Subject: Hand-worked vacuum lifter for glass panes

Hello,

We sell workshop and site equipment to small glazing firms from a catalogue. Many of them still set heavy panes with four people and hand cups. We want a wheeled, hand-worked vacuum glass lifter that one person can use where there is no power and nothing to charge. We expect to sell 100 a year.

It must carry 250 kg. With that load it has to place a pane 0.8 m ahead of its front wheels, over a sill or kerb. It should collect upright panes whose middle is 0.8 m above the floor, take flat panes from trestles 0.6 m high, and hold a pane flat overhead at 2.2 m. At the opening, the user must be able to turn the pane in its own plane, swing it 90° to either side, and creep it sideways by 140 mm each way. The smallest pane is 750 x 450 mm.

No handle should need more than 150 N, and the load must stay put when a lifting or tilting handle is let go. The grip must be worth twice the load, also at the point where the user is warned of lost vacuum. On a level floor the machine must stand with 1.25 times its load at full reach.

Our customers' doorways are 950 mm wide and 2.0 m high, and their goods lifts are 2.7 m deep. Their vans have tail lifts rated at 500 kg, so the complete machine must stay below that. It will work in dusty shops and wet yards, on smooth, clean glass.

Our buyers run no workshop of their own, so wearing parts should be ones they can order and change with ordinary spanners. We need a factory cost of about 3,000 euros. How and where you have it made is up to you.

Regards

# The design

**1. What the reach does to the machine**

The pane weighs 2,450 N. I put the cup faces 1,630 mm ahead of the lift pivot at full reach and the front axle 590 mm ahead of it. With tyres of 157 mm radius, that leaves 883 mm beyond the wheels.
- Lift moment: 2,450 N x 1.63 m = 4.0 kN m, or about 4.8 kN m with the booms and head.
- Tilt moment: 2,450 N x 0.451 m = 1.1 kN m.
- Tipping moment about the front axle: 2,450 N x 1.04 m = 2.55 kN m.

**2. Ballast behind, not legs in front**

Legs under the load would need no ballast, but their wheels would stand where the sill is. So I hang weights at the rear. Each 20 mm steel plate weighs about 18.7 kg, which one person can lift. Fourteen make 262 kg and restore 262 x 9.81 x 1.26 m = 3.2 kN m. With the chassis, I estimate 1.50 times the load's moment at full reach.

Some markets, the EU among them, ask hand-worked lifting machines for a 1.5 times static test. With the rear end 0.2 m further forward, the margin would be 1.30. Closing that gap would take about 50 kg more ballast, which the tail lift rules out.

Two cast blocks would need a pattern and a hoist. Plates need neither, which serves the cost.

**3. A boom that shortens for the goods lift**

A fixed boom of full reach would make the machine 2.95 m long, too long for the goods lift. A telescope of 320 mm brings it to 2.63 m. It is moved unloaded and locks in three holes.
- Inner boom, 100 x 50 x 4: 2,450 N x 0.878 m over 27.5 cm³ gives 78 MPa at the mouth.
- Outer boom, 110 x 60 x 3: 4.8 kN m over 27.7 cm³ gives 173 MPa. S235 would leave little margin here, so this is S355, and the inner boom is of the same steel.

**4. Lifting with a small winch**

One rope on the boom's tail, 0.54 m behind the pivot, would pull 4.8 / 0.54 = 8.9 kN. That needs a large winch. Eight falls and the winch line take in 4.42 m of rope a radian, so the pull is 4.8 / 4.42 = 1.1 kN near level. At the bottom of the lift they take in only 3.25 m, and I estimate 4.3 / 3.25 = 1.3 kN. A stock 360 kg brake winch and 4 mm rope (10 kN breaking) are enough.

The crank needs 1,300 N x 38 mm / 4.15 / 172 mm = 69 N before friction, about 110 N with it. The price is some 114 turns for the whole 85° of lift. A hydraulic ram would be quicker, but its oil could spoil glass that is to be sealed.

**5. Tilt worked from the operator's end**

The head tilts from 90° down to 41° up against the boom. With the boom at 49°, the pane lies flat overhead. It does so only there, so the mast's height is set to hold it at 2.20 m with the boom drawn in; 40 mm more mast would put it at 2.24 m. A worm gearbox at the nose would add weight where it tips most, and its handle would sit behind the pane. Instead, a Tr20 x 4 screw above the boom draws a roller carriage, and a rod joins the carriage to a lever on the head.

I estimate 5.2 kN in the rod and 5 kN in the screw. The screw needs 5,000 N x 4 mm / 2π = 3.2 N m, about three times that with friction, or 65 N on the handwheel. Its lead angle is 4°, below the 6° or so of friction in greased bronze, so it holds itself.

**6. Swinging and creeping into the frame**

The head swings on two bronze bushes and locks at 0° and ±90°. When the swing axis lies level, the lock alone holds the pane: 2,450 N x 0.348 m, to the middle of a 20 mm pane, plus 65 N m for the head is 920 N m. At 36 mm from the axis, that is 25.6 kN. A 20 mm pin of 42CrMo4, in a guide welded to the fork, sees 229 MPa in bending at the guide's mouth and an estimated 330 MPa deeper inside, under half its yield of about 750 MPa. In S355, the metal round the pin might set slightly, so the swing plate, the fork plates and the guide are of S690, with nearly twice the yield.

A Tr14 x 3 screw then moves the head 162 mm each way on needle rollers. The cradle turns without end and locks every 45°.

**7. Three cups that do not share air**

One pump and a manifold would be cheaper, but one leak would empty every cup. Each cup has its own hand pump and release valve, and no hose crosses a joint. Three lips of 244 mm at 0.75 bar press with 10.5 kN. At a friction of 0.5, they hold 5.3 kN on an upright pane. The pump plunger creeps out as vacuum falls and should show a line at 0.7 bar. There the lips still hold 4.9 kN, twice the load; lips of 236 mm would hold 1.87 times. As drawn, the line shows only at about 0.68 bar, at 1.94 times, so it must move 2 mm toward the plunger's cap. The line alone would be the only warning, so each cup also has a gauge in its back that faces the operator.

These grips are with the T upright. Turned by 90°, its third cup pulls off centre, and the other two must also keep the pane from turning. Together they hold (2 x 0.87 + 1) / 3 = 0.91 as much: 1.96 times the load at 0.75 bar, 1.83 at 0.7 bar. So the lips must grow to about 256 mm. This holds only if the third cup is pinned no farther out than the other two, which the user must be told.

The cups slide inward on a T-shaped cradle until they fit a pane of 658 x 423 mm.

**8. Standing and rolling**

Four pneumatic tyres, each rated at 475 kg, carry the machine. At full reach a front wheel takes about 320 kg. With the pane swung to one side, I estimate 440 kg, or 310 kg once that wheel is slid out. The front wheels slide out 300 mm each for a wider stance when the pane hangs to one side. A tiller steers the close-set rear pair, a pedal lock holds the machine, and two screw jacks steady it.

**9. Making 100 a year**

- Frames, booms, lever and cradle: sawn tube and laser-cut plate, welded. Castings or pressings would not repay their tools.
- Pivot pins, wheel hubs, sheaves and bearing sleeves: turned from bar. Seats under a seam are bored or reamed after welding.
- Cup pads: moulded EPDM, 300 a year. This is the one shape that needs a mould.
- Finish: powder coat on the frames, zinc on most parts that slide, since paint would scrape off.
- Bought: winch and rope, wheels, bearings, lead screws and nuts, handwheel, floor lock, clamping levers, vacuum gauges, seals.

**10. Putting it together**

1. Weld, machine and coat the frames; press in the bushes.
2. Fit the steering, wheels and jacks to the chassis.
3. Fit the lower sheaves, bolt on the mast and hang the weights.
4. Pin on the outer boom with its winch, and reeve the rope.
5. Build the screw and carriage on the inner boom, and slide it in.
6. Pin on the lever and rod, then the fork, slide and cradle.
7. Slide on the cups, test for leaks and proof-load.

For service, a cup comes off its arm once its ring-pull pin is out. The rope, bearings and pump seals are stock sizes. Hubs, sheaves, carriage rollers, beam ends, the push rod and cup backs are sold complete, with what is pressed into them or bonded on.

**11. Check against the brief**

| Target | Verdict |
|---|---|
| 250 kg | To be proof-loaded |
| No power, nothing to charge | Met, every movement is by hand or foot |
| Dusty shops, wet yards | To be tested; each cup has an air filter; wet glass may halve the friction, so the pads need a tread proven on it |
| 0.8 m ahead of the wheels | Met with the pane's middle 0.65 to 1.45 m up; 0.88 m with the boom level |
| Upright panes, middle at 0.8 m | Met, down to 0.61 m |
| Flat from 0.6 m trestles | Met, up to 0.68 m |
| Flat overhead at 2.2 m | Met, 2.20 m drawn in or 2.44 m drawn out; the pane lies flat only at the top of the lift |
| Turn; swing 90°; creep 140 mm | Met, endless; ±90°; ±162 mm |
| Pane of 750 x 450 mm | Met, 658 x 423 mm |
| 150 N at a handle | To be tested; about 110 N at the crank; the push on the tiller, with some 730 kg to roll, and on the telescope must still be worked out |
| Load stays put | Met by the winch brake and the screw |
| Grip of twice the load | Missed with the T turned by 90°: 1.96 at 0.75 bar and 1.83 at 0.7 bar, against 2.15 and 2.0 upright; the lips must grow, the warning line must move, and a pull test must prove the friction |
| Stands with 1.25 times the load | To be tested; estimated 1.50 |
| Doorway 950 mm x 2.0 m | Met, 858 mm x 1.57 m, boom level |
| Goods lift 2.7 m | Met, 2.63 m |
| Under 500 kg | To be weighed with all changes made; about 482 kg at my estimate without those still to come |
| Wearing parts, ordinary spanners | Missed in part: rope and tyres need only spanners, but bearings and bushes are pressed in, and the moulded pads are bonded to their backs; hubs, sheaves, carriage rollers, beam ends, the push rod and cup backs are sold complete, at some cost, but what sits in a welded frame must slide in by hand and be kept from turning, and I have yet to work out its seats |
| 3,000 euros | Not costed, which must be done before release; served by plate ballast, welded tube and the stock winch |

Weak spots:
- My estimate of 1.50 leaves nothing over for the 1.5 times static test, and the machine must stand that test before it is sold in the EU.
- The jacks stand behind the front axle. If they lift the tyres clear, the margin at full reach falls to about 1.35, so they may only be set snug. They must move onto the axle arms, ahead of the axle, where I have yet to find room for their cranks beside the tyres.
- Nothing stops the winch at the top of the lift, the one place where a pane lies flat overhead. The operator must stop winding. At the winch's 360 kg, 13 kN m would bear on the mast 55 mm from the pivot and put some 200 kN on its 25 mm pin, or 200 MPa in shear before bending, so the pivot isn't shown to bear the overload. The crank needs a clutch that slips, in lifting only, below the winch's 360 kg and at a pull the pivot is proven for; it has still to be designed.
- The plates and guide round the swing lock must be proof-loaded with 1.5 times the load, at 2,450 N x 1.5 x 0.348 m + 65 N m = 1,340 N m. The lock may be pulled only with the swing axis upright. A weighted catch must block it at any other tilt, whichever way the head is swung; it has still to be designed.

The model below doesn't have the changes that are still called for here and in the table; all of them hold up its release.

design.py (build123d, millimetres) builds the pieces and their assembly, and ends with product, the parts list, where each made piece names the folder of its shop programs. Its other words: bodies: what moves as one, the first standing still; joins: how the copies of a body hold; joints: a tree, each at 0 in the pose drawn; stops: copies that meet at the end of a range; loops: pins that close a linkage; couples: gears, screws, belts and cables; rolls: how it runs on the floor; springs: their two ends; cables: drawn only; order: each copy with the way it comes from, and how far; show: about six seconds of the product at work; along: threaded on before the wire is fixed; carries: the load of its use; yearly: how many are made in a year; spec: the ratings, loads, sizes and flows of such a product; tools: tool points with their payload. Part 1 of 5:

FILE: design.py
"""Manual glazing manipulator: counterweighted, 250 kg, winch lift, handwheel tilt, three pump cups."""

import math
from collections import namedtuple

from build123d import *


# Sawn stock along an axis; h is None for round stock, wall is None for solid bar.
Stock = namedtuple("Stock", "axis w h wall r start end")
# A hole drilled from "at" along "way"; kind is plain, flat, tapped, reamed or sunk; blind holes end in the work.
Drilled = namedtuple("Drilled", "at way d depth kind blind", defaults=["plain", False])
# A turned piece: (diameter, end) steps from z = start, outside and inside, with chamfered edges.
Turned = namedtuple("Turned", "start outside inside edge", defaults=[(), 0.5])
# A DIN 6885 parallel key, and the depth of its seat in the shaft.
Key = namedtuple("Key", "w h length deep")

X, Y, Z = Vector(1, 0, 0), Vector(0, 1, 0), Vector(0, 0, 1)
PITCH = {2.5: 0.45, 5: 0.8, 6: 1, 8: 1.25, 10: 1.5, 12: 1.75, 16: 2}
CLEAR = {5: 5.5, 6: 6.6, 8: 9, 10: 11, 12: 13, 16: 16.5}
BEARINGS = {6205: (25, 33.6, 52, 15), 6005: (25, 32, 47, 12), 6003: (17, 22.8, 35, 10)}
PRESS, BEARING_FIT = 0.07, 0.02  # interference of bronze bushes and of outer rings
AXLE_D, AXLE_SHORT = 24.98, 0.5  # inner rings slip on; an axle ends short of them, so that its screw clamps them
FORK_PLAY = 0.3  # each side of a sleeve in its welded and coated fork; the bolt draws the cheeks in
BORING_STOCK = 0.6  # left in the diameter of a seat that is bored after welding

# ---- Pose
LIFT = 8.5  # boom above the horizontal
LEAN = -2  # cradle axis above the horizontal
LIFT_LOW, LIFT_HIGH = -36, 49
TILT_DOWN, TILT_UP = -90, 41  # cradle axis against the boom

# ---- Wheels: 4.10/3.50-6 tyres, z outward from the tyre's middle
TYRE_R, TYRE_W, RIM_SEAT_R, RIM_LIP_R, RIM_W, TREAD_BLOCKS = 157, 94, 78, 87, 70, 44
FRONT_X, REAR_X, FRONT_Y, REAR_Y, TRACK_OUT = 590, -880, 350, 85, 300
HUB_D, HUB_IN, HUB_OUT, RIM_WEB, WHEEL_BOLT_R, WHEEL_BOLTS = 56, -41, 20, 2, 48, 5
HUB = Turned(HUB_IN, [(HUB_D, -10), (116, -RIM_WEB), (HUB_D, HUB_OUT)], [(47 - BEARING_FIT, HUB_IN + 12), (42, HUB_OUT - 12), (47 - BEARING_FIT, HUB_OUT)])  # seats for two 6005
HUB_HOLES = [Drilled(at.position - Z * RIM_WEB, -Z, 8, 8, "tapped") for at in PolarLocations(WHEEL_BOLT_R, WHEEL_BOLTS)]
HUB_SPACER = Turned(HUB_IN + 12, [(32, HUB_OUT - 12)], [(25.2, HUB_OUT - 12)])  # between the inner rings
CAP_BEAD, CAP_BEAD_END = 0.3, 11  # the soft cap is pushed on by hand until its bead snaps into the hub's groove, so that no press bears on the bearings
HUB_CAP = Turned(8, [(62, 36)], [(HUB_D - 2 * CAP_BEAD, CAP_BEAD_END), (HUB_D, HUB_OUT), (48, 33)], 1)
HUB_GROOVE = (HUB_D - 2 * CAP_BEAD - 0.2, HUB_CAP.start + 0.2, CAP_BEAD_END + 0.2)  # diameter, from, to
END_WASHER_D, END_WASHER_T = 32, 4

# ---- Chassis: x forward from the mast, z from the floor
RAIL_H, RAIL_W, RAIL_Y, RAIL_REAR = 100, 50, 100, -608
RAIL_LOW, RAIL_TOP = TYRE_R - RAIL_H / 2, TYRE_R + RAIL_H / 2
RAIL_IN, RAIL_OUT = RAIL_Y - RAIL_W / 2, RAIL_Y + RAIL_W / 2
CROSS_HALF, CROSS_REAR, CROSS_FRONT, CROSS_WALL = 235, FRONT_X - RAIL_W / 2, FRONT_X + RAIL_W / 2, 4
RAIL = Stock("X", RAIL_W, RAIL_H, 4, 6, RAIL_REAR, CROSS_REAR)
CROSS_TUBE = Stock("Y", RAIL_H / 2, RAIL_W, CROSS_WALL, 6, -CROSS_HALF, CROSS_HALF)  # one for each axle arm, stacked behind a face plate
CROSS_MEMBER = Stock("Y", RAIL_H, RAIL_W, 4, 6, -RAIL_IN, RAIL_IN)
ARM_SIZE, ARM_Z, FACE_T, FACE_H, CLAMP_Y = 40, RAIL_H / 4, 2, 94, 105
LOCK_BOSS_D, LOCK_BOSS_L, LOCK_HOLE_D, LEVER_STUD_L, BOSS_SEAM = 25, 16, 13, 28, 5  # a boss is welded to its tube, through a hole in the face plate
CROSS_HOLES = [Drilled((RAIL_W / 2, CLAMP_Y, 0), -X, LOCK_HOLE_D, CROSS_WALL)]
DOG_D, DOG_L = 8.5, 4  # the dog point of a clamping lever: its tip clamps an axle arm, and its shoulder the inner boom
LOCK_BOSS = Stock("Z", LOCK_BOSS_D, None, None, 0, 0, LOCK_BOSS_L)
LOCK_BOSS_HOLES = [Drilled((0, 0, LOCK_BOSS_L), -Z, 12, LOCK_BOSS_L, "tapped")]
REAR_PLATE_T, DECK_T, DECK_FRONT, DECK_HALF = 12, 4, -210, 95  # the rear plate and the deck pass the moment of the neck to the rails
DECK_TOP, POST_FRONT = RAIL_TOP + DECK_T, RAIL_REAR - REAR_PLATE_T
CROSS_MEMBERS_X = (DECK_FRONT - RAIL_W / 2, -330)  # the rear one takes the pull of the tackle
PLATE_T = 8  # the chassis plates
FOOT_PLATE_REAR, FOOT_PLATE_HALF, HEEL_H, GUSSET_T = -80, 110, 50, 12
MAST_D, MAST_W, MAST_TOP, PIVOT_Z, SOCKET_PLAY = 110, 60, 1010, 1050, 0.6
SOCKET_FRONT, SOCKET_HALF, SOCKET_TOP = MAST_D / 2 + SOCKET_PLAY, MAST_W / 2 + SOCKET_PLAY, 300
MAST_BOLTS = [(-33, 282), (33, 282)]
SET_BOLT_Z, SET_BOLT_L = 256, 20
FOOT_CHEEK = [(SOCKET_FRONT, RAIL_LOW), (SOCKET_FRONT, SOCKET_TOP), (-MAST_D / 2, SOCKET_TOP), (-265, 218), (-265, DECK_TOP), (DECK_FRONT, DECK_TOP), (DECK_FRONT, RAIL_LOW)]
GUSSET_SIDE = [(RAIL_IN, 95), (RAIL_IN, RAIL_TOP), (103, RAIL_TOP), (103, 213), (40, SOCKET_TOP)]
GUSSET_HOLES = [Drilled((0, SET_BOLT_Z, GUSSET_T), -Z, 12, GUSSET_T, "tapped")]
NECK_IN, NECK_LOW, NECK_TOP, NECK_REAR, NECK_FRONT = 45, 380, 490, -935, -600
POST = Stock("Z", RAIL_W, 2 * NECK_IN, 4, 6, RAIL_LOW, 335)  # between the weights
STEER_PIN_D, STEER_PIN_Z, STEER_PIN_REACH = 20, 350, 62  # steering stop
STEER_PIN = Stock("X", STEER_PIN_D, None, None, 0, -STEER_PIN_REACH, 28)
STEER_STOP_X, STEER_STOP_LOW = REAR_X + STEER_PIN_D / 2, STEER_PIN_Z - STEER_PIN_D / 2
NECK = [(POST_FRONT, RAIL_LOW), (POST_FRONT, DECK_TOP), (NECK_FRONT, DECK_TOP), (NECK_FRONT, 400, 20), (-690, NECK_TOP, 20), (NECK_REAR, NECK_TOP), (NECK_REAR, NECK_LOW),
        (STEER_STOP_X, NECK_LOW), (STEER_STOP_X, STEER_STOP_LOW), (-850, STEER_STOP_LOW), (-840, NECK_LOW), (-790, NECK_LOW, 40), (-668, 265, 60), (-668, RAIL_LOW)]
HEAD_PLATE_FRONT, HEAD_TUBE_D, HEAD_LOW, HEAD_TOP = -825, 65, 372, 520
HEAD_TUBE = Turned(HEAD_LOW, [(HEAD_TUBE_D - 1, HEAD_TOP)], [(52 - BEARING_FIT, HEAD_LOW + 15), (46, HEAD_TOP - 15), (52 - BEARING_FIT, HEAD_TOP)])  # seats for two 6205
HEAD_PLATE_INSET = 33  # keeps their seams 18 from the bearing seats
HEAD_SPACER = Turned(HEAD_LOW + 15, [(34, HEAD_TOP - 15)], [(25.5, HEAD_TOP - 15)])  # between the inner rings

# ---- Counterweights
WEIGHT_T, WEIGHTS_A_SIDE, WEIGHT_PEG_D, WHEEL_ARCH_R = 20, 7, 35, 215  # enough for 1.5 times the rated load at full reach
WEIGHT_REAR, WEIGHT_FRONT, WEIGHT_LOW, WEIGHT_STEP, WEIGHT_TOP, WEIGHT_CORNER = -978, -438, 213, 372, 523, 25
HAND_SLOT_AT, HAND_SLOT_L, HAND_SLOT_W = (-619, 473), 156, 32
WEIGHT_EYES = [Drilled((x, z, WEIGHT_T), -Z, 25, WEIGHT_T) for x, z in ((-554, 325), (-525, 266))]
STACK_IN, STACK_PLAY = NECK_IN + PLATE_T, 10  # the play takes the rolling tolerance and the coat of all plates
PEGS, PEG_D, RING_PIN_D, RING_PIN_HEAD_D = [(-822, 440), (-663, 360)], 32, 10, 12
PEG_PIN_Y = STACK_IN + WEIGHTS_A_SIDE * WEIGHT_T + STACK_PLAY + RING_PIN_HEAD_D / 2
PEG_HALF = PEG_PIN_Y + 14
PEG = Stock("Y", PEG_D, None, 4, 0, -PEG_HALF, PEG_HALF)
PEG_HOLES = [Drilled((0, s * PEG_PIN_Y, PEG_D / 2), -Z, RING_PIN_D + 0.2, PEG_D) for s in (-1, 1)]

# ---- Axle arms, drawn as the far one: y outward, z from the wheel's axis
ARM_PLATE_T, ARM_GROOVE_W, ARM_GROOVE_DEEP = 15, 12, DOG_L - 0.5  # the arm bears on its tube before the groove's flank reaches the dog
ARM_X = FRONT_X - RAIL_W / 2 + CROSS_WALL + ARM_SIZE / 2  # clamped against the rear wall
AXLE_ARM = Stock("Y", ARM_SIZE, ARM_SIZE, None, 2, -230, CROSS_HALF)
ARM_GROOVE = (CLAMP_Y - TRACK_OUT + (ARM_GROOVE_W - DOG_D - 0.5) / 2, CLAMP_Y)  # the clamp screw runs in it as the pull-out stop
STUB_ROOT = CROSS_HALF + ARM_PLATE_T - FRONT_Y
STUB = Turned(STUB_ROOT - ARM_PLATE_T, [(24.8, STUB_ROOT), (32, HUB_IN), (AXLE_D, HUB_OUT - AXLE_SHORT)])
STUB_HOLES = [Drilled((0, 0, HUB_OUT - AXLE_SHORT), -Z, 12, 24, "tapped", True)]

# ---- Steering
STEM_D, STEM_LOW, BLOCK_SIZE, BLOCK_LOW = 50, 125, 60, 525
BLOCK_TOP, TILLER_KEY = BLOCK_LOW + BLOCK_SIZE, Key(8, 7, 40, 4)
TILLER_Z, STEM_TOP = BLOCK_LOW + BLOCK_SIZE / 2, BLOCK_TOP - 3
STEM = Turned(STEM_LOW, [(STEM_D - 1, HEAD_LOW - 6), (32, HEAD_LOW), (AXLE_D, HEAD_TOP - AXLE_SHORT), (23.95, STEM_TOP)], (), 1)
STEM_R, STEM_KEY_R = STEM.outside[0][0] / 2, STEM.outside[3][0] / 2
STEM_END_HOLES = [Drilled((0, 0, STEM_TOP), -Z, 12, 21, "tapped", True)]
STEM_HOLES = [Drilled((0, -STEM_R, TYRE_R), Y, 25, 2 * STEM_R, "reamed"), Drilled((-STEM_R, 0, STEER_PIN_Z), X, STEER_PIN_D + 0.25, 2 * STEM_R)]
REAR_AXLE_HALF = REAR_Y + HUB_OUT - AXLE_SHORT
REAR_AXLE = Turned(-REAR_AXLE_HALF, [(AXLE_D, REAR_AXLE_HALF)])
REAR_AXLE_HOLES = [Drilled((0, 0, s * REAR_AXLE_HALF), -Z * s, 12, 24, "tapped", True) for s in (-1, 1)]
AXLE_SPACER = Turned(0, [(32, REAR_Y + HUB_IN - STEM_R)], [(25.2, REAR_Y + HUB_IN - STEM_R)])
STEM_SPACER = Turned(0, [(32, BLOCK_LOW - HEAD_TOP)], [(24.2, BLOCK_LOW - HEAD_TOP)], 0)
TILLER_BLOCK = Stock("Z", BLOCK_SIZE, BLOCK_SIZE, None, 0, 0, BLOCK_SIZE)
TILLER_BLOCK_HOLES = [Drilled((0, 0, BLOCK_SIZE), -Z, 24, BLOCK_SIZE, "reamed")]
KEYWAY_TO = 15.3  # DIN 6885 keyway for a 24 shaft
TILLER_DEEP, TILLER_WIDE, TILLER_WALL, TILLER_CORNER, TILLER_BEND_R, TILLER_ANGLE = 35, 25, 2.5, 4, 90, 45
TILLER_RUN, TILLER_RISE, TILLER_TOP, CAP_T = 75, 315, 1222, 3
TILLER_X = REAR_X - BLOCK_SIZE / 2 - TILLER_RUN - TILLER_RISE
LOOP_D, LOOP_WALL, LOOP_REACH, LOOP_H, LOOP_BEND_R, LOOP_TOP = 25, 2, 215, 173, 55, 1207
LOCK_X, LOCK_TOP, LOCK_PLATE, LOCK_BOLT_PITCH, BRACKET_T = -1143, 182, (120, 110), (86, 84), 5
LOCK_CLEAR, LOCK_PRESS = 25, 13  # the raised pad clears the floor; latched down, its spring is pressed in so far
LOCK_STROKE = LOCK_CLEAR + LOCK_PRESS
LOCK_BRACKET = [(-865, 190), (-865, 262, 8), (-1015, 262, 60), (-1100, 234, 60), (-1150, 232, 15), (-1185, 190)]

# ---- Jacks: Tr26 x 5 screws in nuts behind the cross tube
JACK_D, JACK_LEAD, JACK_ROOT_D, JACK_LOW, JACK_THREAD_END, JACK_TOP = 26, 5, 20.5, 65, 383, 438
THREAD_TIP, THREAD_ANGLE, JACK_RELIEF, JACK_RELIEF_D, JACK_NUT_ROOT_D = 1.8, 30, (JACK_THREAD_END - 8, JACK_THREAD_END), 20, JACK_D + 0.5
JACK_NUT_D, JACK_NUT_LOW, JACK_NUT_L = 45, 115, 50
JACK_X, JACK_Y = CROSS_REAR - JACK_NUT_D / 2, RAIL_OUT + JACK_NUT_D / 2
JACK_PIN_D, JACK_PIN_Z, JACK_FOOT_D, JACK_FOOT_LOW = 8, JACK_TOP - 9, 105, 8
JACK_SCREW = Turned(JACK_LOW, [(JACK_D, JACK_THREAD_END + 10), (22, JACK_TOP)], (), 1)
JACK_SCREW_END_HOLES = [Drilled((0, 0, JACK_LOW), Z, 12, 20, "tapped", True)]
JACK_SCREW_HOLES = [Drilled((-11, 0, JACK_PIN_Z), X, JACK_PIN_D + 0.2, 22)]
JACK_NUT = Turned(JACK_NUT_LOW, [(JACK_NUT_D, JACK_NUT_LOW + JACK_NUT_L)], [(JACK_D - JACK_LEAD, JACK_NUT_LOW + JACK_NUT_L)])
CRANK_T, CRANK_BEND_R, CRANK_INSIDE, CRANK_WEB, CRANK_ABOVE, CRANK_L = 3, 3, 27, 15, 12, 180  # z from its pin
CRANK_TOP_REACH, CRANK_END_REACH, CRANK_GRIP_Z, GRIP_L, GRIP_STUD_L = -8, 0, -165, 80, 8
CRANK_HOLES = [Drilled((-CRANK_INSIDE / 2 - CRANK_T, 0, 0), X, JACK_PIN_D + 0.2, CRANK_INSIDE + 2 * CRANK_T), Drilled((0, CRANK_WEB + CRANK_T, CRANK_GRIP_Z), -Y, 6, CRANK_T, "tapped")]

# ---- Mast
MAST = Stock("Z", MAST_D, MAST_W, 4, 6, RAIL_LOW, MAST_TOP)
MAST_EYES, MAST_EYE_D = [(x, z) for z in (651, 1000) for x in (-23, 23)], 10
MAST_SLEEVE = Stock("Y", 20, None, 3.5, 0, -MAST_W / 2, MAST_W / 2)  # welded in and dressed flush; the foot bolts clamp through it
MAST_STOP = Stock("Z", 20, 50, None, 2, MAST_TOP - 30, MAST_TOP)  # backs the wall where the boom's lugs land
MAST_HOLES = [Drilled((x, -MAST_W / 2, z), Y, d, MAST_W) for places, d in ((MAST_BOLTS, MAST_SLEEVE.w + 0.25), (MAST_EYES, MAST_EYE_D)) for x, z in places]
TOP_CHEEK_T, TOP_CHEEK_HALF, TOP_CHEEK_LOW, TOP_CHEEK_SHOULDER, TOP_CHEEK_R = 10, 56, 935, 1018, 27  # cheeks, lugs and pin bear the winch's pull against the lift's stops

# ---- Main pivots: two flanged bronze bushes turn on a solid pin at the lift and the tilt, and on a clamped sleeve at the swing
BOSS_D, BUSH_D, BUSH_FLANGE, PIVOT_D, PIVOT_PLAY, BUSH_PLAY = 40, 30, 2, 25, 0.2, 0.15  # a bush's bore closes by half of its play as it is pressed in
PIVOT_BUSH = Turned(-20, [(BUSH_D + PRESS, 0), (38, BUSH_FLANGE)], [(PIVOT_D + BUSH_PLAY, BUSH_FLANGE)])
BOOM_SPAN, TILT_SPAN, SWING_SPAN = MAST_W, 66, 85
BOOM_BOSS_HALF, TILT_BOSS_HALF, SWING_BOSS_HALF = (span / 2 - FORK_PLAY - PIVOT_PLAY - BUSH_FLANGE for span in (BOOM_SPAN, TILT_SPAN, SWING_SPAN))
BOOM_BOSS, TILT_BOSS, SWING_BOSS = (Turned(-half, [(BOSS_D - 1, half)], [(BUSH_D, half)]) for half in (BOOM_BOSS_HALF, TILT_BOSS_HALF, SWING_BOSS_HALF))
SWING_SLEEVE = Turned(FORK_PLAY - SWING_SPAN / 2, [(PIVOT_D - 0.03, SWING_SPAN / 2 - FORK_PLAY)], [(16.25, SWING_SPAN / 2 - FORK_PLAY)])
KNUCKLE_HALF, TILT_RING_D, TILT_RING_T = TILT_SPAN / 2 + PLATE_T, 42, 2
PIN_HEAD_D, PIN_HEAD_T, PIN_FLAT, KEEPER_L, KEEPER_W = 34, 6, 14, 30, 12  # on the far side; a keeper against the head's flat stops the pin turning
PIN_FLOAT = 1.5  # the end washer is tight on the pin and only retains it: a clamped fork would pinch the bushes
BOOM_PIN, TILT_PIN = (Turned(-half - PIN_HEAD_T, [(PIN_HEAD_D, -half), (PIVOT_D - 0.03, half + ring_t + PIN_FLOAT)], (), 1)
                      for half, ring_t in ((BOOM_SPAN / 2 + TOP_CHEEK_T, 0), (KNUCKLE_HALF, TILT_RING_T)))
BOOM_PIN_HOLES, TILT_PIN_HOLES = ([Drilled((0, 0, pin.outside[-1][1]), -Z, 12, 24, "tapped", True)] for pin in (BOOM_PIN, TILT_PIN))
TOP_CHEEK_HOLES, LEVER_CHEEK_HOLES = ([Drilled((0, z, t), -Z, PIVOT_D, t, "reamed")] for z, t in ((PIVOT_Z, TOP_CHEEK_T), (0, PLATE_T)))

# ---- Outer boom: x along it and z above its pivot
BOOM_H, BOOM_W, BOOM_WALL, BOOM_Z, BOOM_REAR, MOUTH_X, MOUTH_MITRE = 110, 60, 3, 80, -455, 736, 36
BOOM_LOW, BOOM_TOP = BOOM_Z - BOOM_H / 2, BOOM_Z + BOOM_H / 2
OUTER_BOOM = Stock("X", BOOM_W, BOOM_H, BOOM_WALL, 6, BOOM_REAR, MOUTH_X)
TELESCOPE, TELESCOPE_STEPS, TELESCOPE_LOCK_X, STOP_SCREW_X = 320, 2, 588, -25
TELESCOPE_OVERRUN, DOG_HOLE_D = 2, DOG_D + 1  # the stops lie beyond the end holes, and the dog finds each hole with the boom resting on its pads
TELESCOPE_RANGE = [-TELESCOPE_OVERRUN, TELESCOPE + TELESCOPE_OVERRUN]
WEAR_PAD_STEM = 10
WEAR_PAD = Turned(-2.8, [(WEAR_PAD_STEM + 0.1, 0), (44, 1.7)], (), 0.3)  # trapped between the tubes and faced to suit them
BOOM_IN_Y, BOOM_IN_Z = BOOM_W / 2 - BOOM_WALL, BOOM_H / 2 - BOOM_WALL
MOUTH_PADS = [((706, 0, -BOOM_IN_Z), Z), ((752, 0, -BOOM_IN_Z), Z), ((690, -BOOM_IN_Y, 24), Y), ((690, BOOM_IN_Y, 24), -Y)]
OUTER_BOOM_HOLES = [Drilled((TELESCOPE_LOCK_X, -BOOM_W / 2, 0), Y, LOCK_HOLE_D, BOOM_WALL), Drilled((STOP_SCREW_X, BOOM_W / 2, 0), -Y, LOCK_HOLE_D, BOOM_WALL),
                    *(Drilled(Vector(at) - inward * BOOM_WALL, inward, WEAR_PAD_STEM, BOOM_WALL) for at, inward in MOUTH_PADS)]
STRAP_T, STRAP = 3, [(664, BOOM_TOP), (697, BOOM_TOP), (779, 46), (779, BOOM_LOW), (750, BOOM_LOW), (745, 42), (664, 122)]
BOTTOM_STRAP_X, BOTTOM_STRAP_W, BOTTOM_STRAP_T = (684, 776), 54, 5  # doubles the wall under the mouth pads
LUG_T, LUG_DROP, LUG_NOSE_R = 12, PIVOT_Z - MAST_TOP, 45  # each flank of the lug lands on the mast top at one end of the lift
TAIL_T, BANK_HALF, TAIL_SHEAVE, TAIL_ROLLER = 5, 25, (-535, 62), (-453.5, -9)
BANK_FORK = BANK_HALF + FORK_PLAY
TAIL_PLATE = [(BOOM_REAR, BOOM_TOP), (-545, 125, 50), (-580, 105, 40), (-597, 72, 12), (-463, -42, 23), (-437, -18, 20), (-437, BOOM_LOW), (BOOM_REAR, BOOM_LOW)]
WINCH_PLATE_X, WINCH_PLATE_Y = (-305, -170), (-98, 24)
WINCH_BASE, WINCH_FOOT_T = BOOM_LOW - PLATE_T, 6
WINCH_BOLTS = [(-285, -52), (-240, -74), (-195, -52)]
RATING_PLATE, RATING_PLATE_AT = (115, 74, 1), (-242, 73)

# ---- Rope tackle: 4 mm 7 x 19 rope (10 kN breaking) over two banks of four sheaves, each on a 6003
ROPE_D, SHEAVES, SHEAVE_PITCH, SHEAVE_D, SHEAVE_ROOT_D = 4, 4, 12, 100, 88
SHEAVE = Turned(-5, [(SHEAVE_D, 6)], [(35 - BEARING_FIT, 5), (31, 6)], 0.3)
SHEAVE_GROOVE_Z, SHEAVE_GROOVE_R, ROPE_FLANK = 0.5, 2.2, 12
SHIM_T, SLEEVE_D, SLEEVE_BORE = 2, 16.97, 12.25  # an M12 bolt clamps each sleeve, and the sleeve takes the bending
SHIM = Turned(0, [(22, SHIM_T)], [(17.25, SHIM_T)], 0)
BANK_SLEEVE = Turned(-BANK_HALF, [(SLEEVE_D, BANK_HALF)], [(SLEEVE_BORE, BANK_HALF)])
GUIDE_ROLLER_W, GUIDE_ROLLER_PITCH, GUIDE_ROLLER_D, GUIDE_ROLLER_ROOT_D = 12.2, 12.4, 48, 42  # the rope bends round 11.5 of its diameters
GUIDE_ROLLER = Turned(-GUIDE_ROLLER_W / 2, [(GUIDE_ROLLER_D, GUIDE_ROLLER_W / 2)], [(17.1, GUIDE_ROLLER_W / 2)])
LOW_SHEAVE, ANCHOR, SHEAVE_CHEEK_R, SHEAVE_CHEEK_T = (-315, 278), (-342, 352), 60, 6
ROPE_R, ROPE_EYE_L = SHEAVE_ROOT_D / 2 + ROPE_D / 2, 56
GUARD_R, GUARD_T, GUARD_ARC = SHEAVE_D / 2 + 1.5, 3, 130  # too close to the rims for a slack rope to leave its groove
LOW_GUARD_FROM, TAIL_GUARD_FROM = 220, 20  # degrees up from ahead

# ---- Brake winch, bought: 13 : 54 teeth of module 2.5, in the boom's frame
WINCH_MODULE, PINION_TEETH, DRUM_TEETH, DRUM_AT, PINION_ANGLE = 2.5, 13, 54, (-283, -85), 36
WINCH_CENTRES = WINCH_MODULE * (PINION_TEETH + DRUM_TEETH) / 2
PINION_AT = (DRUM_AT[0] + WINCH_CENTRES * math.cos(math.radians(PINION_ANGLE)), DRUM_AT[1] + WINCH_CENTRES * math.sin(math.radians(PINION_ANGLE)))
WINCH_NEAR, WINCH_FAR, WINCH_T, COIL_D, WINCH_CRANK_L, WINCH_CRANK_ANGLE = 92, 8, 3, 72, 172, 136  # distances to the near side

# ---- Inner boom and tilt drive, in the boom's frame
INNER_H, INNER_W, INNER_WALL = 100, 50, 4
INNER_BOOM = Stock("X", INNER_W, INNER_H, INNER_WALL, 6, 0, 805)
REAR_PADS = [((24, 0, INNER_H / 2), Z), ((70, 0, INNER_H / 2), Z), ((24, -INNER_W / 2, -22), -Y), ((24, INNER_W / 2, -22), Y)]  # the side pads pass under those of the mouth
INNER_BOOM_HOLES = [*(Drilled((TELESCOPE_LOCK_X - k * TELESCOPE / TELESCOPE_STEPS, -INNER_W / 2, 0), Y, DOG_HOLE_D, INNER_WALL) for k in range(TELESCOPE_STEPS + 1)),
                    *(Drilled(at, -out, WEAR_PAD_STEM, INNER_WALL) for at, out in REAR_PADS)]
STOP_LINK_T, STOP_LINK_H, STOP_LINK_LAP, STOP_SLOT_W, STOP_BOLT_L = 6, 40, 25, 16, 70  # ends the telescope's travel, on a bolt right across the outer boom
TILT_AT, NOSE_T, NOSE_REAR, NOSE_FRONT = (859, BOOM_Z), 5, 705, 781
GUIDE_SIZE, GUIDE_Z, GUIDE_REAR = 50, 298, -213
GUIDE_LOW, GUIDE_TOP = GUIDE_Z - GUIDE_SIZE / 2, GUIDE_Z + GUIDE_SIZE / 2
PLUG_T, PLUG_DEEP = 3, 12  # black plugs shut the open tube ends
GUIDE_BAR = Stock("X", GUIDE_SIZE, GUIDE_SIZE, 4, 6, GUIDE_REAR, NOSE_FRONT - PLUG_T)
NOSE_POST = Stock("Z", GUIDE_SIZE, GUIDE_SIZE, 4, 6, BOOM_Z + INNER_H / 2, GUIDE_LOW)
DRAIN_D = 6  # lets the plating bath out of closed tubes
NOSE_POST_HOLES = [Drilled((-GUIDE_SIZE / 2, 0, z), X, DRAIN_D, NOSE_POST.wall) for z in (NOSE_POST.start + 12, NOSE_POST.end - 12)]
NOSE_PLATE = [(NOSE_REAR, GUIDE_TOP, 0), (NOSE_REAR, 132, 0), (735, 120, 0), (783, 72, 0), (783, 33, 0), (805, 30, 0), (*TILT_AT, 30), (886, 215, -105), (NOSE_FRONT, GUIDE_TOP, 0)]
SCREW_D, SCREW_LEAD, SCREW_Z, SCREW_TIP = 20, 4, 364, 690  # a rolled, self-locking Tr20 x 4 to DIN 103, greased
JOURNAL_D, HANDWHEEL_BORE, JOURNAL_PITCH = 17, 15, 1
BLOCK_T, BLOCK_SPAN, THRUST_D, THRUST_T = 20, (270, 384), 30, 9  # two 51103 thrust bearings
SCREW_BLOCK = Stock("Y", BLOCK_T, GUIDE_SIZE, None, 0, BLOCK_SPAN[0] - SCREW_Z, BLOCK_SPAN[1] - SCREW_Z)
JOURNAL_BUSH_D = JOURNAL_D + 2
SCREW_BLOCK_HOLES = [Drilled((0, 0, BLOCK_T / 2), -Z, JOURNAL_BUSH_D, BLOCK_T, "reamed")]
SCREW_SHOULDER = GUIDE_REAR + THRUST_T
BEARING_NUT_D, BEARING_NUT_T = 28, 5  # two KM3 nuts, jammed, set the bearings and carry the pull of the screw; the handwheel only turns it
BEARING_REAR, HANDWHEEL_HUB_L = GUIDE_REAR - BLOCK_T - THRUST_T, 42
HANDWHEEL_FRONT = BEARING_REAR - 2 * BEARING_NUT_T - 1
HANDWHEEL_REAR = HANDWHEEL_FRONT - HANDWHEEL_HUB_L
HANDWHEEL_R, HANDWHEEL_RIM_D, HANDWHEEL_DISH, HANDWHEEL_TURN = 146, 28, 48, 5
JOURNAL_END = HANDWHEEL_REAR - 0.2 - SCREW_SHOULDER  # the handwheel's washer seats on this shoulder
JOURNAL_THREAD = (HANDWHEEL_FRONT - SCREW_SHOULDER, BEARING_REAR + 2 - SCREW_SHOULDER)
JOURNAL_STUD_D, JOURNAL_RELIEF = 10, (7.7, JOURNAL_END - 3, JOURNAL_END)  # diameter, from, to
SOCKET_D, SOCKET_L, SOCKET_DEEP, SCREW_PIN_D, SCREW_PIN_Z = 26, 30, 24, 6, 18  # the screw is drilled with a journal of its own and pinned into it
JOURNAL = Turned(JOURNAL_END - 17, [(JOURNAL_STUD_D, JOURNAL_END), (HANDWHEEL_BORE - 0.02, JOURNAL_THREAD[0]), (JOURNAL_D - 0.02, 0), (SOCKET_D, SOCKET_L)])
JOURNAL_END_HOLES = [Drilled((0, 0, SOCKET_L), -Z, SCREW_D + 0.25, SOCKET_DEEP, "flat", True)]
LEAD_SCREW = Turned(SOCKET_L - SOCKET_DEEP, [(SCREW_D, SCREW_TIP - SCREW_SHOULDER)], (), 1)
SCREW_L = SCREW_TIP - SCREW_SHOULDER - LEAD_SCREW.start
LEAD_SCREW_HOLES = [Drilled((SOCKET_D / 2, 0, SCREW_PIN_Z), -X, SCREW_PIN_D, SOCKET_D)]
HANDWHEEL_KEY, HANDWHEEL_KEY_Z = Key(5, 5, 25, 3), HANDWHEEL_FRONT - HANDWHEEL_HUB_L / 2 - SCREW_SHOULDER

# ---- Tilt carriage: x from its nut
CARRIAGE_T, CARRIAGE_HALF, CARRIAGE_PLAY, ROLLER_X, ROLLER_R, LOBE_R = 6, 31.4, 0.4, 57, 13, 15
HORN = (ROLLER_X, 508)
AXLE_HOLE_D = 12.2  # close on the bolts, since these set the play of the rollers on the guide bar
ROLLER_AXLES = [(s * ROLLER_X, GUIDE_Z + t * (GUIDE_SIZE / 2 + ROLLER_R + CARRIAGE_PLAY)) for t in (-1, 1) for s in (-1, 1)]
CARRIAGE_PLATE = [(*ROLLER_AXLES[0], LOBE_R), (0, 228, -42), (*ROLLER_AXLES[1], LOBE_R), (*HORN, LOBE_R), (-169, 527, -200), (*ROLLER_AXLES[2], LOBE_R)]
SIDE_PAD, SIDE_PAD_PITCH = (20, 46, 6), 28
SIDE_PAD_HOLES = [Drilled((0, s * SIDE_PAD_PITCH / 2, SIDE_PAD[2]), -Z, 5, SIDE_PAD[2], "sunk") for s in (-1, 1)]
PAD_SCREWS = [(s * ROLLER_X, GUIDE_Z + t * SIDE_PAD_PITCH / 2) for s in (-1, 1) for t in (-1, 1)]
CARRIAGE_HOLES = [Drilled((x, z, CARRIAGE_T), -Z, 5, CARRIAGE_T, "tapped") for x, z in PAD_SCREWS]
TRUNNION_D, TRUNNION_SEAT = 20, 4
TRUNNION_BAR = Stock("Z", 25, 50, None, 0, -CARRIAGE_HALF - 3.5, CARRIAGE_HALF + 3.5)  # carries the nut between the plates
TRUNNION_FACE, TRUNNION_HALF = TRUNNION_BAR.w / 2, CARRIAGE_HALF - 0.1
NUT_D, NUT_L, NUT_FLANGE_D, NUT_FLANGE_T, NUT_BOLT_R = 32, 44, 55, 12, 22.5  # the stock flange nut for Tr20 x 4
LEAD_NUT = Turned(NUT_FLANGE_T - NUT_L, [(NUT_D - 0.05, 0), (NUT_FLANGE_D, NUT_FLANGE_T)], [(SCREW_D, NUT_FLANGE_T)])
NUT_HOLES = [at.position for at in PolarLocations(NUT_BOLT_R, 6, 30)]
NUT_SCREWS = [at for at in NUT_HOLES if abs(at.X) > 1]
TRUNNION_HOLES = [Drilled((TRUNNION_FACE, at.Y, at.X), -X, 6, TRUNNION_BAR.w, "tapped") for at in NUT_SCREWS]
WRAP_D, WRAP_BORE, WRAP_L = 19, 17.03, 15  # two PTFE-lined bushes in each roller and rod eye
ROLLER_HALF = CARRIAGE_HALF - CARRIAGE_PLAY
CARRIAGE_ROLLER = Turned(-ROLLER_HALF, [(2 * ROLLER_R, ROLLER_HALF)], [(WRAP_D, WRAP_L - ROLLER_HALF), (17.5, ROLLER_HALF - WRAP_L), (WRAP_D, ROLLER_HALF)], 0.3)
CARRIAGE_SLEEVE = Turned(-CARRIAGE_HALF, [(SLEEVE_D, CARRIAGE_HALF)], [(SLEEVE_BORE, CARRIAGE_HALF)])
ROD_L, ROD_D, EYE_D, EYE_FLAT, EYE_HALF, SIDE_SPACER_L = 770, 22, 34, 12.9, 19.4, 11.7
SIDE_SPACER = Turned(0, [(24, SIDE_SPACER_L)], [(17.25, SIDE_SPACER_L)], 0.3)
PUSH_ROD = Stock("X", ROD_D, None, 2.5, 0, EYE_FLAT, ROD_L - EYE_FLAT)
ROD_EYE = Turned(-EYE_HALF, [(EYE_D, EYE_HALF)], [(WRAP_D, EYE_HALF)])

# ---- Tilt lever: x forward and z up from the tilt pin
LEVER_SIZE, LEVER_PIN, SWING_X, KNUCKLE_FRONT, KNUCKLE_TOP = 40, (78, 364), 113, 137, SWING_BOSS_HALF
LEVER_FOOT_X, LEVER_STEP_Z, LEVER_HORN_X, LEVER_TOP = 45, 135, 122, 392
# The foot runs through a notch in the swing plate and down to the knuckle's floor, so that the two take its moment as a couple.
LEVER_FOOT = Stock("Z", LEVER_SIZE, LEVER_SIZE, None, 2, -KNUCKLE_TOP, LEVER_STEP_Z + LEVER_SIZE / 2 - 8)  # solid
LEVER_FOOT_FRONT = LEVER_FOOT_X + LEVER_SIZE / 2
LEVER_STEP = Stock("X", LEVER_SIZE, LEVER_SIZE, 3, 5, LEVER_FOOT_FRONT, LEVER_HORN_X + LEVER_SIZE / 2 + 2)
LEVER_HORN = Stock("Z", LEVER_SIZE, LEVER_SIZE, 4, 5, LEVER_STEP_Z + LEVER_SIZE / 2, LEVER_TOP)
LEVER_GUSSET_T, LEVER_GUSSET = 4, [(25, 72), (65, 72), (65, 115), (142, 197), (142, 268), (102, 268), (102, 229), (25, 147)]
LEVER_LUG_T, LEVER_LUG_R, CHEEK_R = 6, 27, 30
EYE_SLEEVE = Turned(FORK_PLAY - LEVER_SIZE / 2, [(SLEEVE_D, LEVER_SIZE / 2 - FORK_PLAY)], [(SLEEVE_BORE, LEVER_SIZE / 2 - FORK_PLAY)])
SWING_INDEX_R, SWING_PLATE_R, SWING_PLATE_T, PLUNGER_PIN_D = 36, 50, 10, 20  # with the pane flat, the pin alone holds the head against swinging
FLOOR_FRONT = SWING_X + SWING_INDEX_R - PLUNGER_PIN_D / 2 - 1  # the swing pin goes in and comes out from below, past the knuckle's floor
SWING_PLATE_HOLES = [Drilled(Vector(SWING_X, 0, SWING_PLATE_T) + at.position, -Z, PLUNGER_PIN_D + 0.5, SWING_PLATE_T) for at in PolarLocations(SWING_INDEX_R, 3, -90, 270)]


def lever_pin(tilt):
    """Where the push rod meets the lever, in the boom's frame."""
    return Vector(TILT_AT) + Vector(LEVER_PIN).rotate(Axis.Z, tilt)


def carriage_x(tilt):
    """Where the carriage's nut stands for a tilt against the boom."""
    eye = lever_pin(tilt)
    return eye.X - math.sqrt(ROD_L**2 - (HORN[1] - eye.Y) ** 2) - HORN[0]


CARRIAGE_X = carriage_x(LEAN - LIFT)
CARRIAGE_REAR, CARRIAGE_FRONT = carriage_x(TILT_UP), carriage_x(TILT_DOWN)
CARRIAGE_STOP = Stock("X", 12, 30, None, 0, -10, 10)  # two on the far side end the carriage's travel
CARRIAGE_STOPS_X = [x + s * (ROLLER_X + LOBE_R + CARRIAGE_STOP.end) for x, s in ((CARRIAGE_REAR, -1), (CARRIAGE_FRONT, 1))]

# ---- Swing fork and side shift
FORK_HALF, FORK_RELIEF = SWING_X - LEVER_FOOT_FRONT, 0.8  # the plates taper, so that their edges meet the lever only beyond the side lock holes
FORK_BACK, FORK_TOP, FORK_WAIST = 165, SWING_SPAN / 2 + PLATE_T, FORK_HALF - FORK_RELIEF
FORK_PLATE = [(FORK_BACK - SWING_X, -FORK_HALF), (FORK_BACK - SWING_X, FORK_HALF), (0, FORK_WAIST), (-30, 22, 20), (-30, -22, 20), (0, -FORK_WAIST)]


def swing_stop():
    """The swing at which a fork plate's edge meets the rounded corner of the lever's foot."""
    taper = math.atan2(FORK_RELIEF, FORK_BACK - SWING_X)
    back, aside = FORK_HALF + LEVER_FOOT.r, LEVER_SIZE / 2 - LEVER_FOOT.r
    return 90 + math.degrees(math.acos((FORK_WAIST * math.cos(taper) + LEVER_FOOT.r) / math.hypot(back, aside)) - math.atan2(aside, back) - taper)


SWING_RANGE = [-swing_stop(), swing_stop()]
FORK_HOLES = [Drilled((SWING_INDEX_R, 0, PLATE_T), -Z, PLUNGER_PIN_D, PLATE_T, "reamed")]
BEAM_HALF, BEAM_D, SHIFT_RAIL_T, SHIFT_RAIL_H = 232, 40, 10, 100
BEAM_X = FORK_BACK + PLATE_T + BEAM_D / 2
SHIFT_X = BEAM_X + BEAM_D / 2 + SHIFT_RAIL_T / 2
SHIFT_BEAM = Stock("Y", 50, BEAM_D, 4, 6, -BEAM_HALF, BEAM_HALF)
SHIFT_RAIL = Stock("Y", SHIFT_RAIL_H, SHIFT_RAIL_T, None, 0, -BEAM_HALF, BEAM_HALF)  # bright drawn flat, h11 to EN 10278, stitch-welded from both edges in turn
END_SCREW_Z, SHIFT_SCREW_Z = 28, -80
SHIFT_SCREW_D, SHIFT_LEAD, SHIFT_JOURNAL_D = 14, 3, 10  # a self-locking Tr14 x 3 to DIN 103 with plain ends, greased
SHIFT_BUSH = Turned(-PLATE_T, [(SHIFT_JOURNAL_D + 2, 0), (18, 1)], [(SHIFT_JOURNAL_D + 0.03, 1)], 0)
SHIFT_RAIL_HOLES = [Drilled((0, s * BEAM_HALF, t * END_SCREW_Z), -Y * s, 6, 15, "tapped", True) for s in (-1, 1) for t in (-1, 1)]
BEAM_END = [(-48, 42, 3), (-48, -42, 3), (-18, -42, 4), (-18, SHIFT_SCREW_Z - 18, 17.5), (18, SHIFT_SCREW_Z - 18, 17.5), (18, -42, 4), (32, -42, 3), (32, 42, 3)]
BEAM_END_HOLES = [*(Drilled((0, s * END_SCREW_Z, PLATE_T), -Z, 6, PLATE_T, "sunk") for s in (-1, 1)), Drilled((0, SHIFT_SCREW_Z, PLATE_T), -Z, SHIFT_BUSH.outside[0][0], PLATE_T, "reamed")]
FAR_BEAM_END_HOLES = [hole._replace(at=(*hole.at[:2], 0), way=Z) for hole in BEAM_END_HOLES]
CHANNEL_HALF, CHANNEL_IN, CHANNEL_REAR, CHANNEL_WEB, CHANNEL_BEND_R = 70, 58.5, -38, 46, 15  # x from the rail
CHANNEL_OUT, SHIFT = CHANNEL_IN + PLATE_T, BEAM_HALF - CHANNEL_HALF
TRACK_ROLLER_D, TRACK_ROLLER_W, TRACK_ROLLER_WASHER = 32, 15, 25  # NATR 12 needle rollers
SHIFT_ROLLERS = [(s * (SHIFT_RAIL_T / 2 + TRACK_ROLLER_D / 2 + 0.2), t * 50) for s in (-1, 1) for t in (-1, 1)]

SLIDE_PAD_T, SLIDE_PAD_SCREW_Y, NUT_SCREW_X, SPIGOT_D = 8, 28, 13, 25
SLIDE_PAD = Stock("Y", SLIDE_PAD_T, SHIFT_RAIL_T, None, 0, -65, 65)
SLIDE_PAD_HOLES = [Drilled((0, s * SLIDE_PAD_SCREW_Y, SLIDE_PAD_T / 2), -Z, 5, SLIDE_PAD_T, "tapped") for s in (-1, 1)]
CHANNEL_HOLES = [*(Drilled((x, y, s * CHANNEL_OUT), -Z * s, 12.1, PLATE_T) for s in (-1, 1) for x, y in SHIFT_ROLLERS),
                 *(Drilled((0, t * SLIDE_PAD_SCREW_Y, s * CHANNEL_OUT), -Z * s, CLEAR[5], PLATE_T) for s in (-1, 1) for t in (-1, 1)),
                 *(Drilled((s * NUT_SCREW_X, 0, -CHANNEL_OUT), Z, 6, PLATE_T, "tapped") for s in (-1, 1)),
                 Drilled((CHANNEL_WEB + PLATE_T, 0, 0), -X, SPIGOT_D, PLATE_T)]
ROLLER_SPACER = Turned(0, [(20, SLIDE_PAD_T)], [(12.2, SLIDE_PAD_T)], 0.3)
SHIFT_NUT_H = 25
SHIFT_NUT = Stock("Y", SHIFT_NUT_H, 40, None, 0, -10, 10)
SHIFT_NUT_Z = -CHANNEL_OUT - SHIFT_NUT_H / 2
SHIFT_NUT_HOLES = [Drilled((0, -10, SHIFT_SCREW_Z - SHIFT_NUT_Z), Y, SHIFT_SCREW_D, 20, "tapped"), *(Drilled((s * NUT_SCREW_X, 0, SHIFT_NUT_H / 2), -Z, CLEAR[6], SHIFT_NUT_H) for s in (-1, 1))]
KNOB_Y, KNOB_HUB_D, KNOB_HUB_L, KNOB_PIN_D = BEAM_HALF + PLATE_T + SHIFT_BUSH.outside[-1][1] + 0.2, 28, 15, 4
SHIFT_THREAD_HALF, SHIFT_SCREW_HALF = BEAM_HALF - 2, KNOB_Y + KNOB_HUB_L
SHIFT_SCREW = Turned(-SHIFT_SCREW_HALF, [(SHIFT_JOURNAL_D - 0.02, -SHIFT_THREAD_HALF), (SHIFT_SCREW_D, SHIFT_THREAD_HALF), (SHIFT_JOURNAL_D - 0.02, SHIFT_SCREW_HALF)])
SHIFT_SCREW_HOLES = [Drilled((KNOB_HUB_D / 2, 0, s * (KNOB_Y + KNOB_HUB_L / 2)), -X, KNOB_PIN_D, KNOB_HUB_D) for s in (-1, 1)]  # drilled through knob and collar
SHIFT_KNOB = Turned(0, [(KNOB_HUB_D, KNOB_HUB_L), (62, 30)], (), 1)
SHIFT_COLLAR = Turned(0, [(KNOB_HUB_D, KNOB_HUB_L)], [(SHIFT_JOURNAL_D + 0.1, KNOB_HUB_L)])
SHIFT_KNOB_END_HOLES = [Drilled((0, 0, 0), Z, SHIFT_JOURNAL_D + 0.1, KNOB_HUB_L + 2, "plain", True)]
KNOB_PIN_HOLES = [Drilled((KNOB_HUB_D / 2, 0, KNOB_HUB_L / 2), -X, KNOB_PIN_D, KNOB_HUB_D)]

# ---- Cradle, in the lever's frame
CRADLE_X, CRADLE_SIZE, CRADLE_TUBE, CRADLE_WALL, CUP_R, SIDE_REACH, LOW_REACH = 335, 50, 45, 3, 305, 429, 360
CRADLE_REAR, CRADLE_FRONT = CRADLE_X - CRADLE_SIZE / 2, CRADLE_X + CRADLE_SIZE / 2
SPINDLE_ROOT, SPINDLE_D, SPINDLE_TIP, SPINDLE_COLLAR_D, HUB_BORE = SHIFT_X + CHANNEL_WEB + PLATE_T, 35, 386, 59, 40
SPINDLE = Turned(SPINDLE_ROOT - PLATE_T, [(SPIGOT_D - 0.2, SPINDLE_ROOT), (SPINDLE_COLLAR_D, CRADLE_REAR - BUSH_FLANGE), (SPINDLE_D - 0.03, SPINDLE_TIP)], (), 1)
SPINDLE_WASHER_X, SPINDLE_WASHER_T = CRADLE_FRONT + BUSH_FLANGE + PIVOT_PLAY, 3
SPINDLE_PIN_X = SPINDLE_WASHER_X + SPINDLE_WASHER_T + 7.2
SPINDLE_HOLES = [Drilled((-SPINDLE_D / 2, 0, SPINDLE_PIN_X), X, RING_PIN_D + 0.2, SPINDLE_D)]
HUB_BUSH = Turned(-22, [(HUB_BORE + PRESS, 0), (48, BUSH_FLANGE)], [(SPINDLE_D + BUSH_PLAY, BUSH_FLANGE)])
CRADLE_HUB = Stock("Z", CRADLE_SIZE, CRADLE_SIZE, None, 0, -CRADLE_SIZE / 2, CRADLE_SIZE / 2)
SIDE_ARM, LOW_ARM = (Stock("Y", CRADLE_TUBE, CRADLE_TUBE, CRADLE_WALL, 5, CRADLE_SIZE / 2, reach) for reach in (SIDE_REACH, LOW_REACH))
CUP_PIN_D, SIDE_PITCH, LOW_PITCH = 6, 50, 65  # all three cups clear each other in their inner holes
SIDE_ARM_HOLES, LOW_ARM_HOLES = ([Drilled((0, CUP_R - k * pitch, CRADLE_TUBE / 2), -Z, CUP_PIN_D + 0.5, CRADLE_TUBE) for k in range(3)] for pitch in (SIDE_PITCH, LOW_PITCH))
ARM_CAP_CLIP = 7  # open corners drain the plating bath
HANDLE_SIZE, HANDLE_X, HANDLE_TOP, HANDLE_CAP_T = 25, 329.5, 202, 4
HANDLE = Stock("Z", HANDLE_SIZE, HANDLE_SIZE, 2, 3, CRADLE_SIZE / 2, HANDLE_TOP)
HANDLE_HOLES = [Drilled((-HANDLE_SIZE / 2, 0, z), X, DRAIN_D, HANDLE.wall) for z in (HANDLE.start + 12, HANDLE.end - 12)]
INDEX_X, INDEX_T, INDEX_R, INDEX_NOTCHES, INDEX_DEEP, INDEX_TIP_D, INDEX_TIP_L, INDEX_ROD_D = 302, 10, 70, 8, 12, 14, 34, 8
INDEX_LIFT, INDEX_LOW, INDEX_HOUSING_H, INDEX_SPRING_L = 13, 76, 50, 28
INDEX_TIP_Z = INDEX_R - INDEX_DEEP
INDEX_TIP = Turned(0, [(INDEX_TIP_D - 0.1, INDEX_TIP_L)], (), 1)
INDEX_TIP_HOLES = [Drilled((0, 0, INDEX_TIP_L), -Z, INDEX_ROD_D, 14, "tapped", True)]
INDEX_HOUSING = Stock("Z", 2 * (HANDLE_X - HANDLE_SIZE / 2 - INDEX_X), HANDLE_SIZE, None, 0, 0, INDEX_HOUSING_H)
INDEX_BORES = [(INDEX_TIP_D, INDEX_TIP_Z + INDEX_TIP_L + INDEX_LIFT - INDEX_LOW), (12, INDEX_TIP_Z + INDEX_TIP_L + INDEX_SPRING_L - INDEX_LOW), (INDEX_ROD_D + 0.5, INDEX_HOUSING_H)]
INDEX_THREAD_L, BALL_KNOB_D, BALL_KNOB_Z = 12, 25, 222
INDEX_ROD_LOW = INDEX_TIP_Z + INDEX_TIP_L - INDEX_THREAD_L
BALL_KNOB_FLAT, BALL_KNOB_FLOOR = -10.5, 1  # from its centre; the knob tightens with the floor of its thread on the rod's end
INDEX_ROD_L = BALL_KNOB_Z + BALL_KNOB_FLOOR - INDEX_ROD_LOW
Coil = namedtuple("Coil", "wire outer coils free fitted")
INDEX_SPRING = Coil(0.9, 11, 8, 42, INDEX_SPRING_L)

# ---- Swing lock: z from the top of the fork. The plunger's body is welded on the upper fork plate, and reamed in line with both plates to guide the pin
SWING_PIN_ENGAGED, SWING_PIN_TOP, SWING_PIN_LIFT = 8.5, 22, 10
SWING_PIN = Turned(KNUCKLE_TOP - SWING_PIN_ENGAGED - FORK_TOP, [(PLUNGER_PIN_D - 0.1, SWING_PIN_TOP)], (), 1)
SWING_ROOF = SWING_PIN_TOP + SWING_PIN_LIFT  # seats the spring and ends the lift
SWING_PLUNGER_H, SWING_REAMED, SWING_SPRING_Z = SWING_ROOF + 3, SWING_ROOF - 0.5, SWING_ROOF - INDEX_SPRING_L
SWING_PLUNGER = Turned(0, [(30, SWING_PLUNGER_H)])
SWING_PLUNGER_HOLES = [Drilled((0, 0, 0), Z, INDEX_ROD_D + 0.5, SWING_PLUNGER_H + 1), Drilled((0, 0, 0), Z, PLUNGER_PIN_D - 0.25, SWING_ROOF, "flat", True)]
SWING_ROD_LOW = SWING_SPRING_Z - INDEX_THREAD_L
SWING_PIN_HOLES = [Drilled((0, 0, SWING_PIN_TOP), -Z, INDEX_SPRING.outer + 1, SWING_PIN_TOP - SWING_SPRING_Z, "flat", True),
                   Drilled((0, 0, SWING_PIN_TOP), -Z, INDEX_ROD_D, SWING_PIN_TOP - SWING_ROD_LOW + 2, "tapped", True)]  # the spring lies in the pin
SWING_KNOB_H, SWING_KNOB_FLOOR = 14, 10  # the knob tightens with the floor of its thread on the rod's end, and rests on the body
SWING_ROD_L = SWING_PLUNGER_H + SWING_KNOB_FLOOR - SWING_ROD_LOW

# ---- Cups: z forward from the arm's axis, x toward the release valve, y along the arm
CUP_D, BACK_D, BLOCK_REAR, BLOCK_FRONT, BACK_T, PAD_T, LIP_H, PORT_X, FILTER_D = 248, 226, 35, 85, 20, 6, 11, 62, 16
PAD_Z, PUMP_Z, PASSAGE_D = BLOCK_FRONT + BACK_T, 51, 4
BACK_PROFILE = [(89, 0), (BACK_D / 2, BACK_T - 6), (BACK_D / 2, BACK_T)]
PAD_RIBS, PAD_RIB_H, PAD_TAB_ANGLE = (24, 36, 48, 76, 90), 1, 45
PAD_CHANNEL_W = 3  # leads the air through the ribs when they lie on the pane
BRACKET_HALF, BRACKET_END_T, BRACKET_SIDE_T, BRACKET_IN, BRACKET_W, BRACKET_Z = 43, 3, 4, 23.5, 92, (-42, 68)
BLOCK_HALF_X, BLOCK_HALF_Y, NOSE_HALF, NOSE_END, NOSE_FILLET = BRACKET_IN - 0.2, 42, 12, 82, 8
CUP_BOLT_Y, BLOCK_SCREWS = 30, [(s * 17, t * 19) for s in (-1, 1) for t in (-1, 1)]
BACK_SCREWS = [at.position for at in PolarLocations(60, 6, 30)]
GAUGE_AT, GAUGE_D, GAUGE_T, GAUGE_NECK, GAUGE_STUD_D, GAUGE_STUD_L = (42, 68), 40, 24, 11, 10, 9  # clear of the bracket, and seen past the arm; M10 x 1, set in sealing compound
BACK_HOLES = [Drilled((PORT_X, 0, 0), Z, PASSAGE_D, BACK_T), Drilled((*GAUGE_AT, 0), Z, PASSAGE_D, BACK_T), Drilled((*GAUGE_AT, 0), Z, GAUGE_STUD_D, GAUGE_STUD_L + 2, "tapped"), *(Drilled((x, y, 0), Z, 6, 12, "tapped", True) for x, y in BLOCK_SCREWS), *(Drilled(at, Z, 5, 10, "tapped", True) for at in BACK_SCREWS)]
SEAL_SEAT_D, SEAL_SEAT_DEEP = 12.5, 1.5  # for an 8 x 2 O-ring
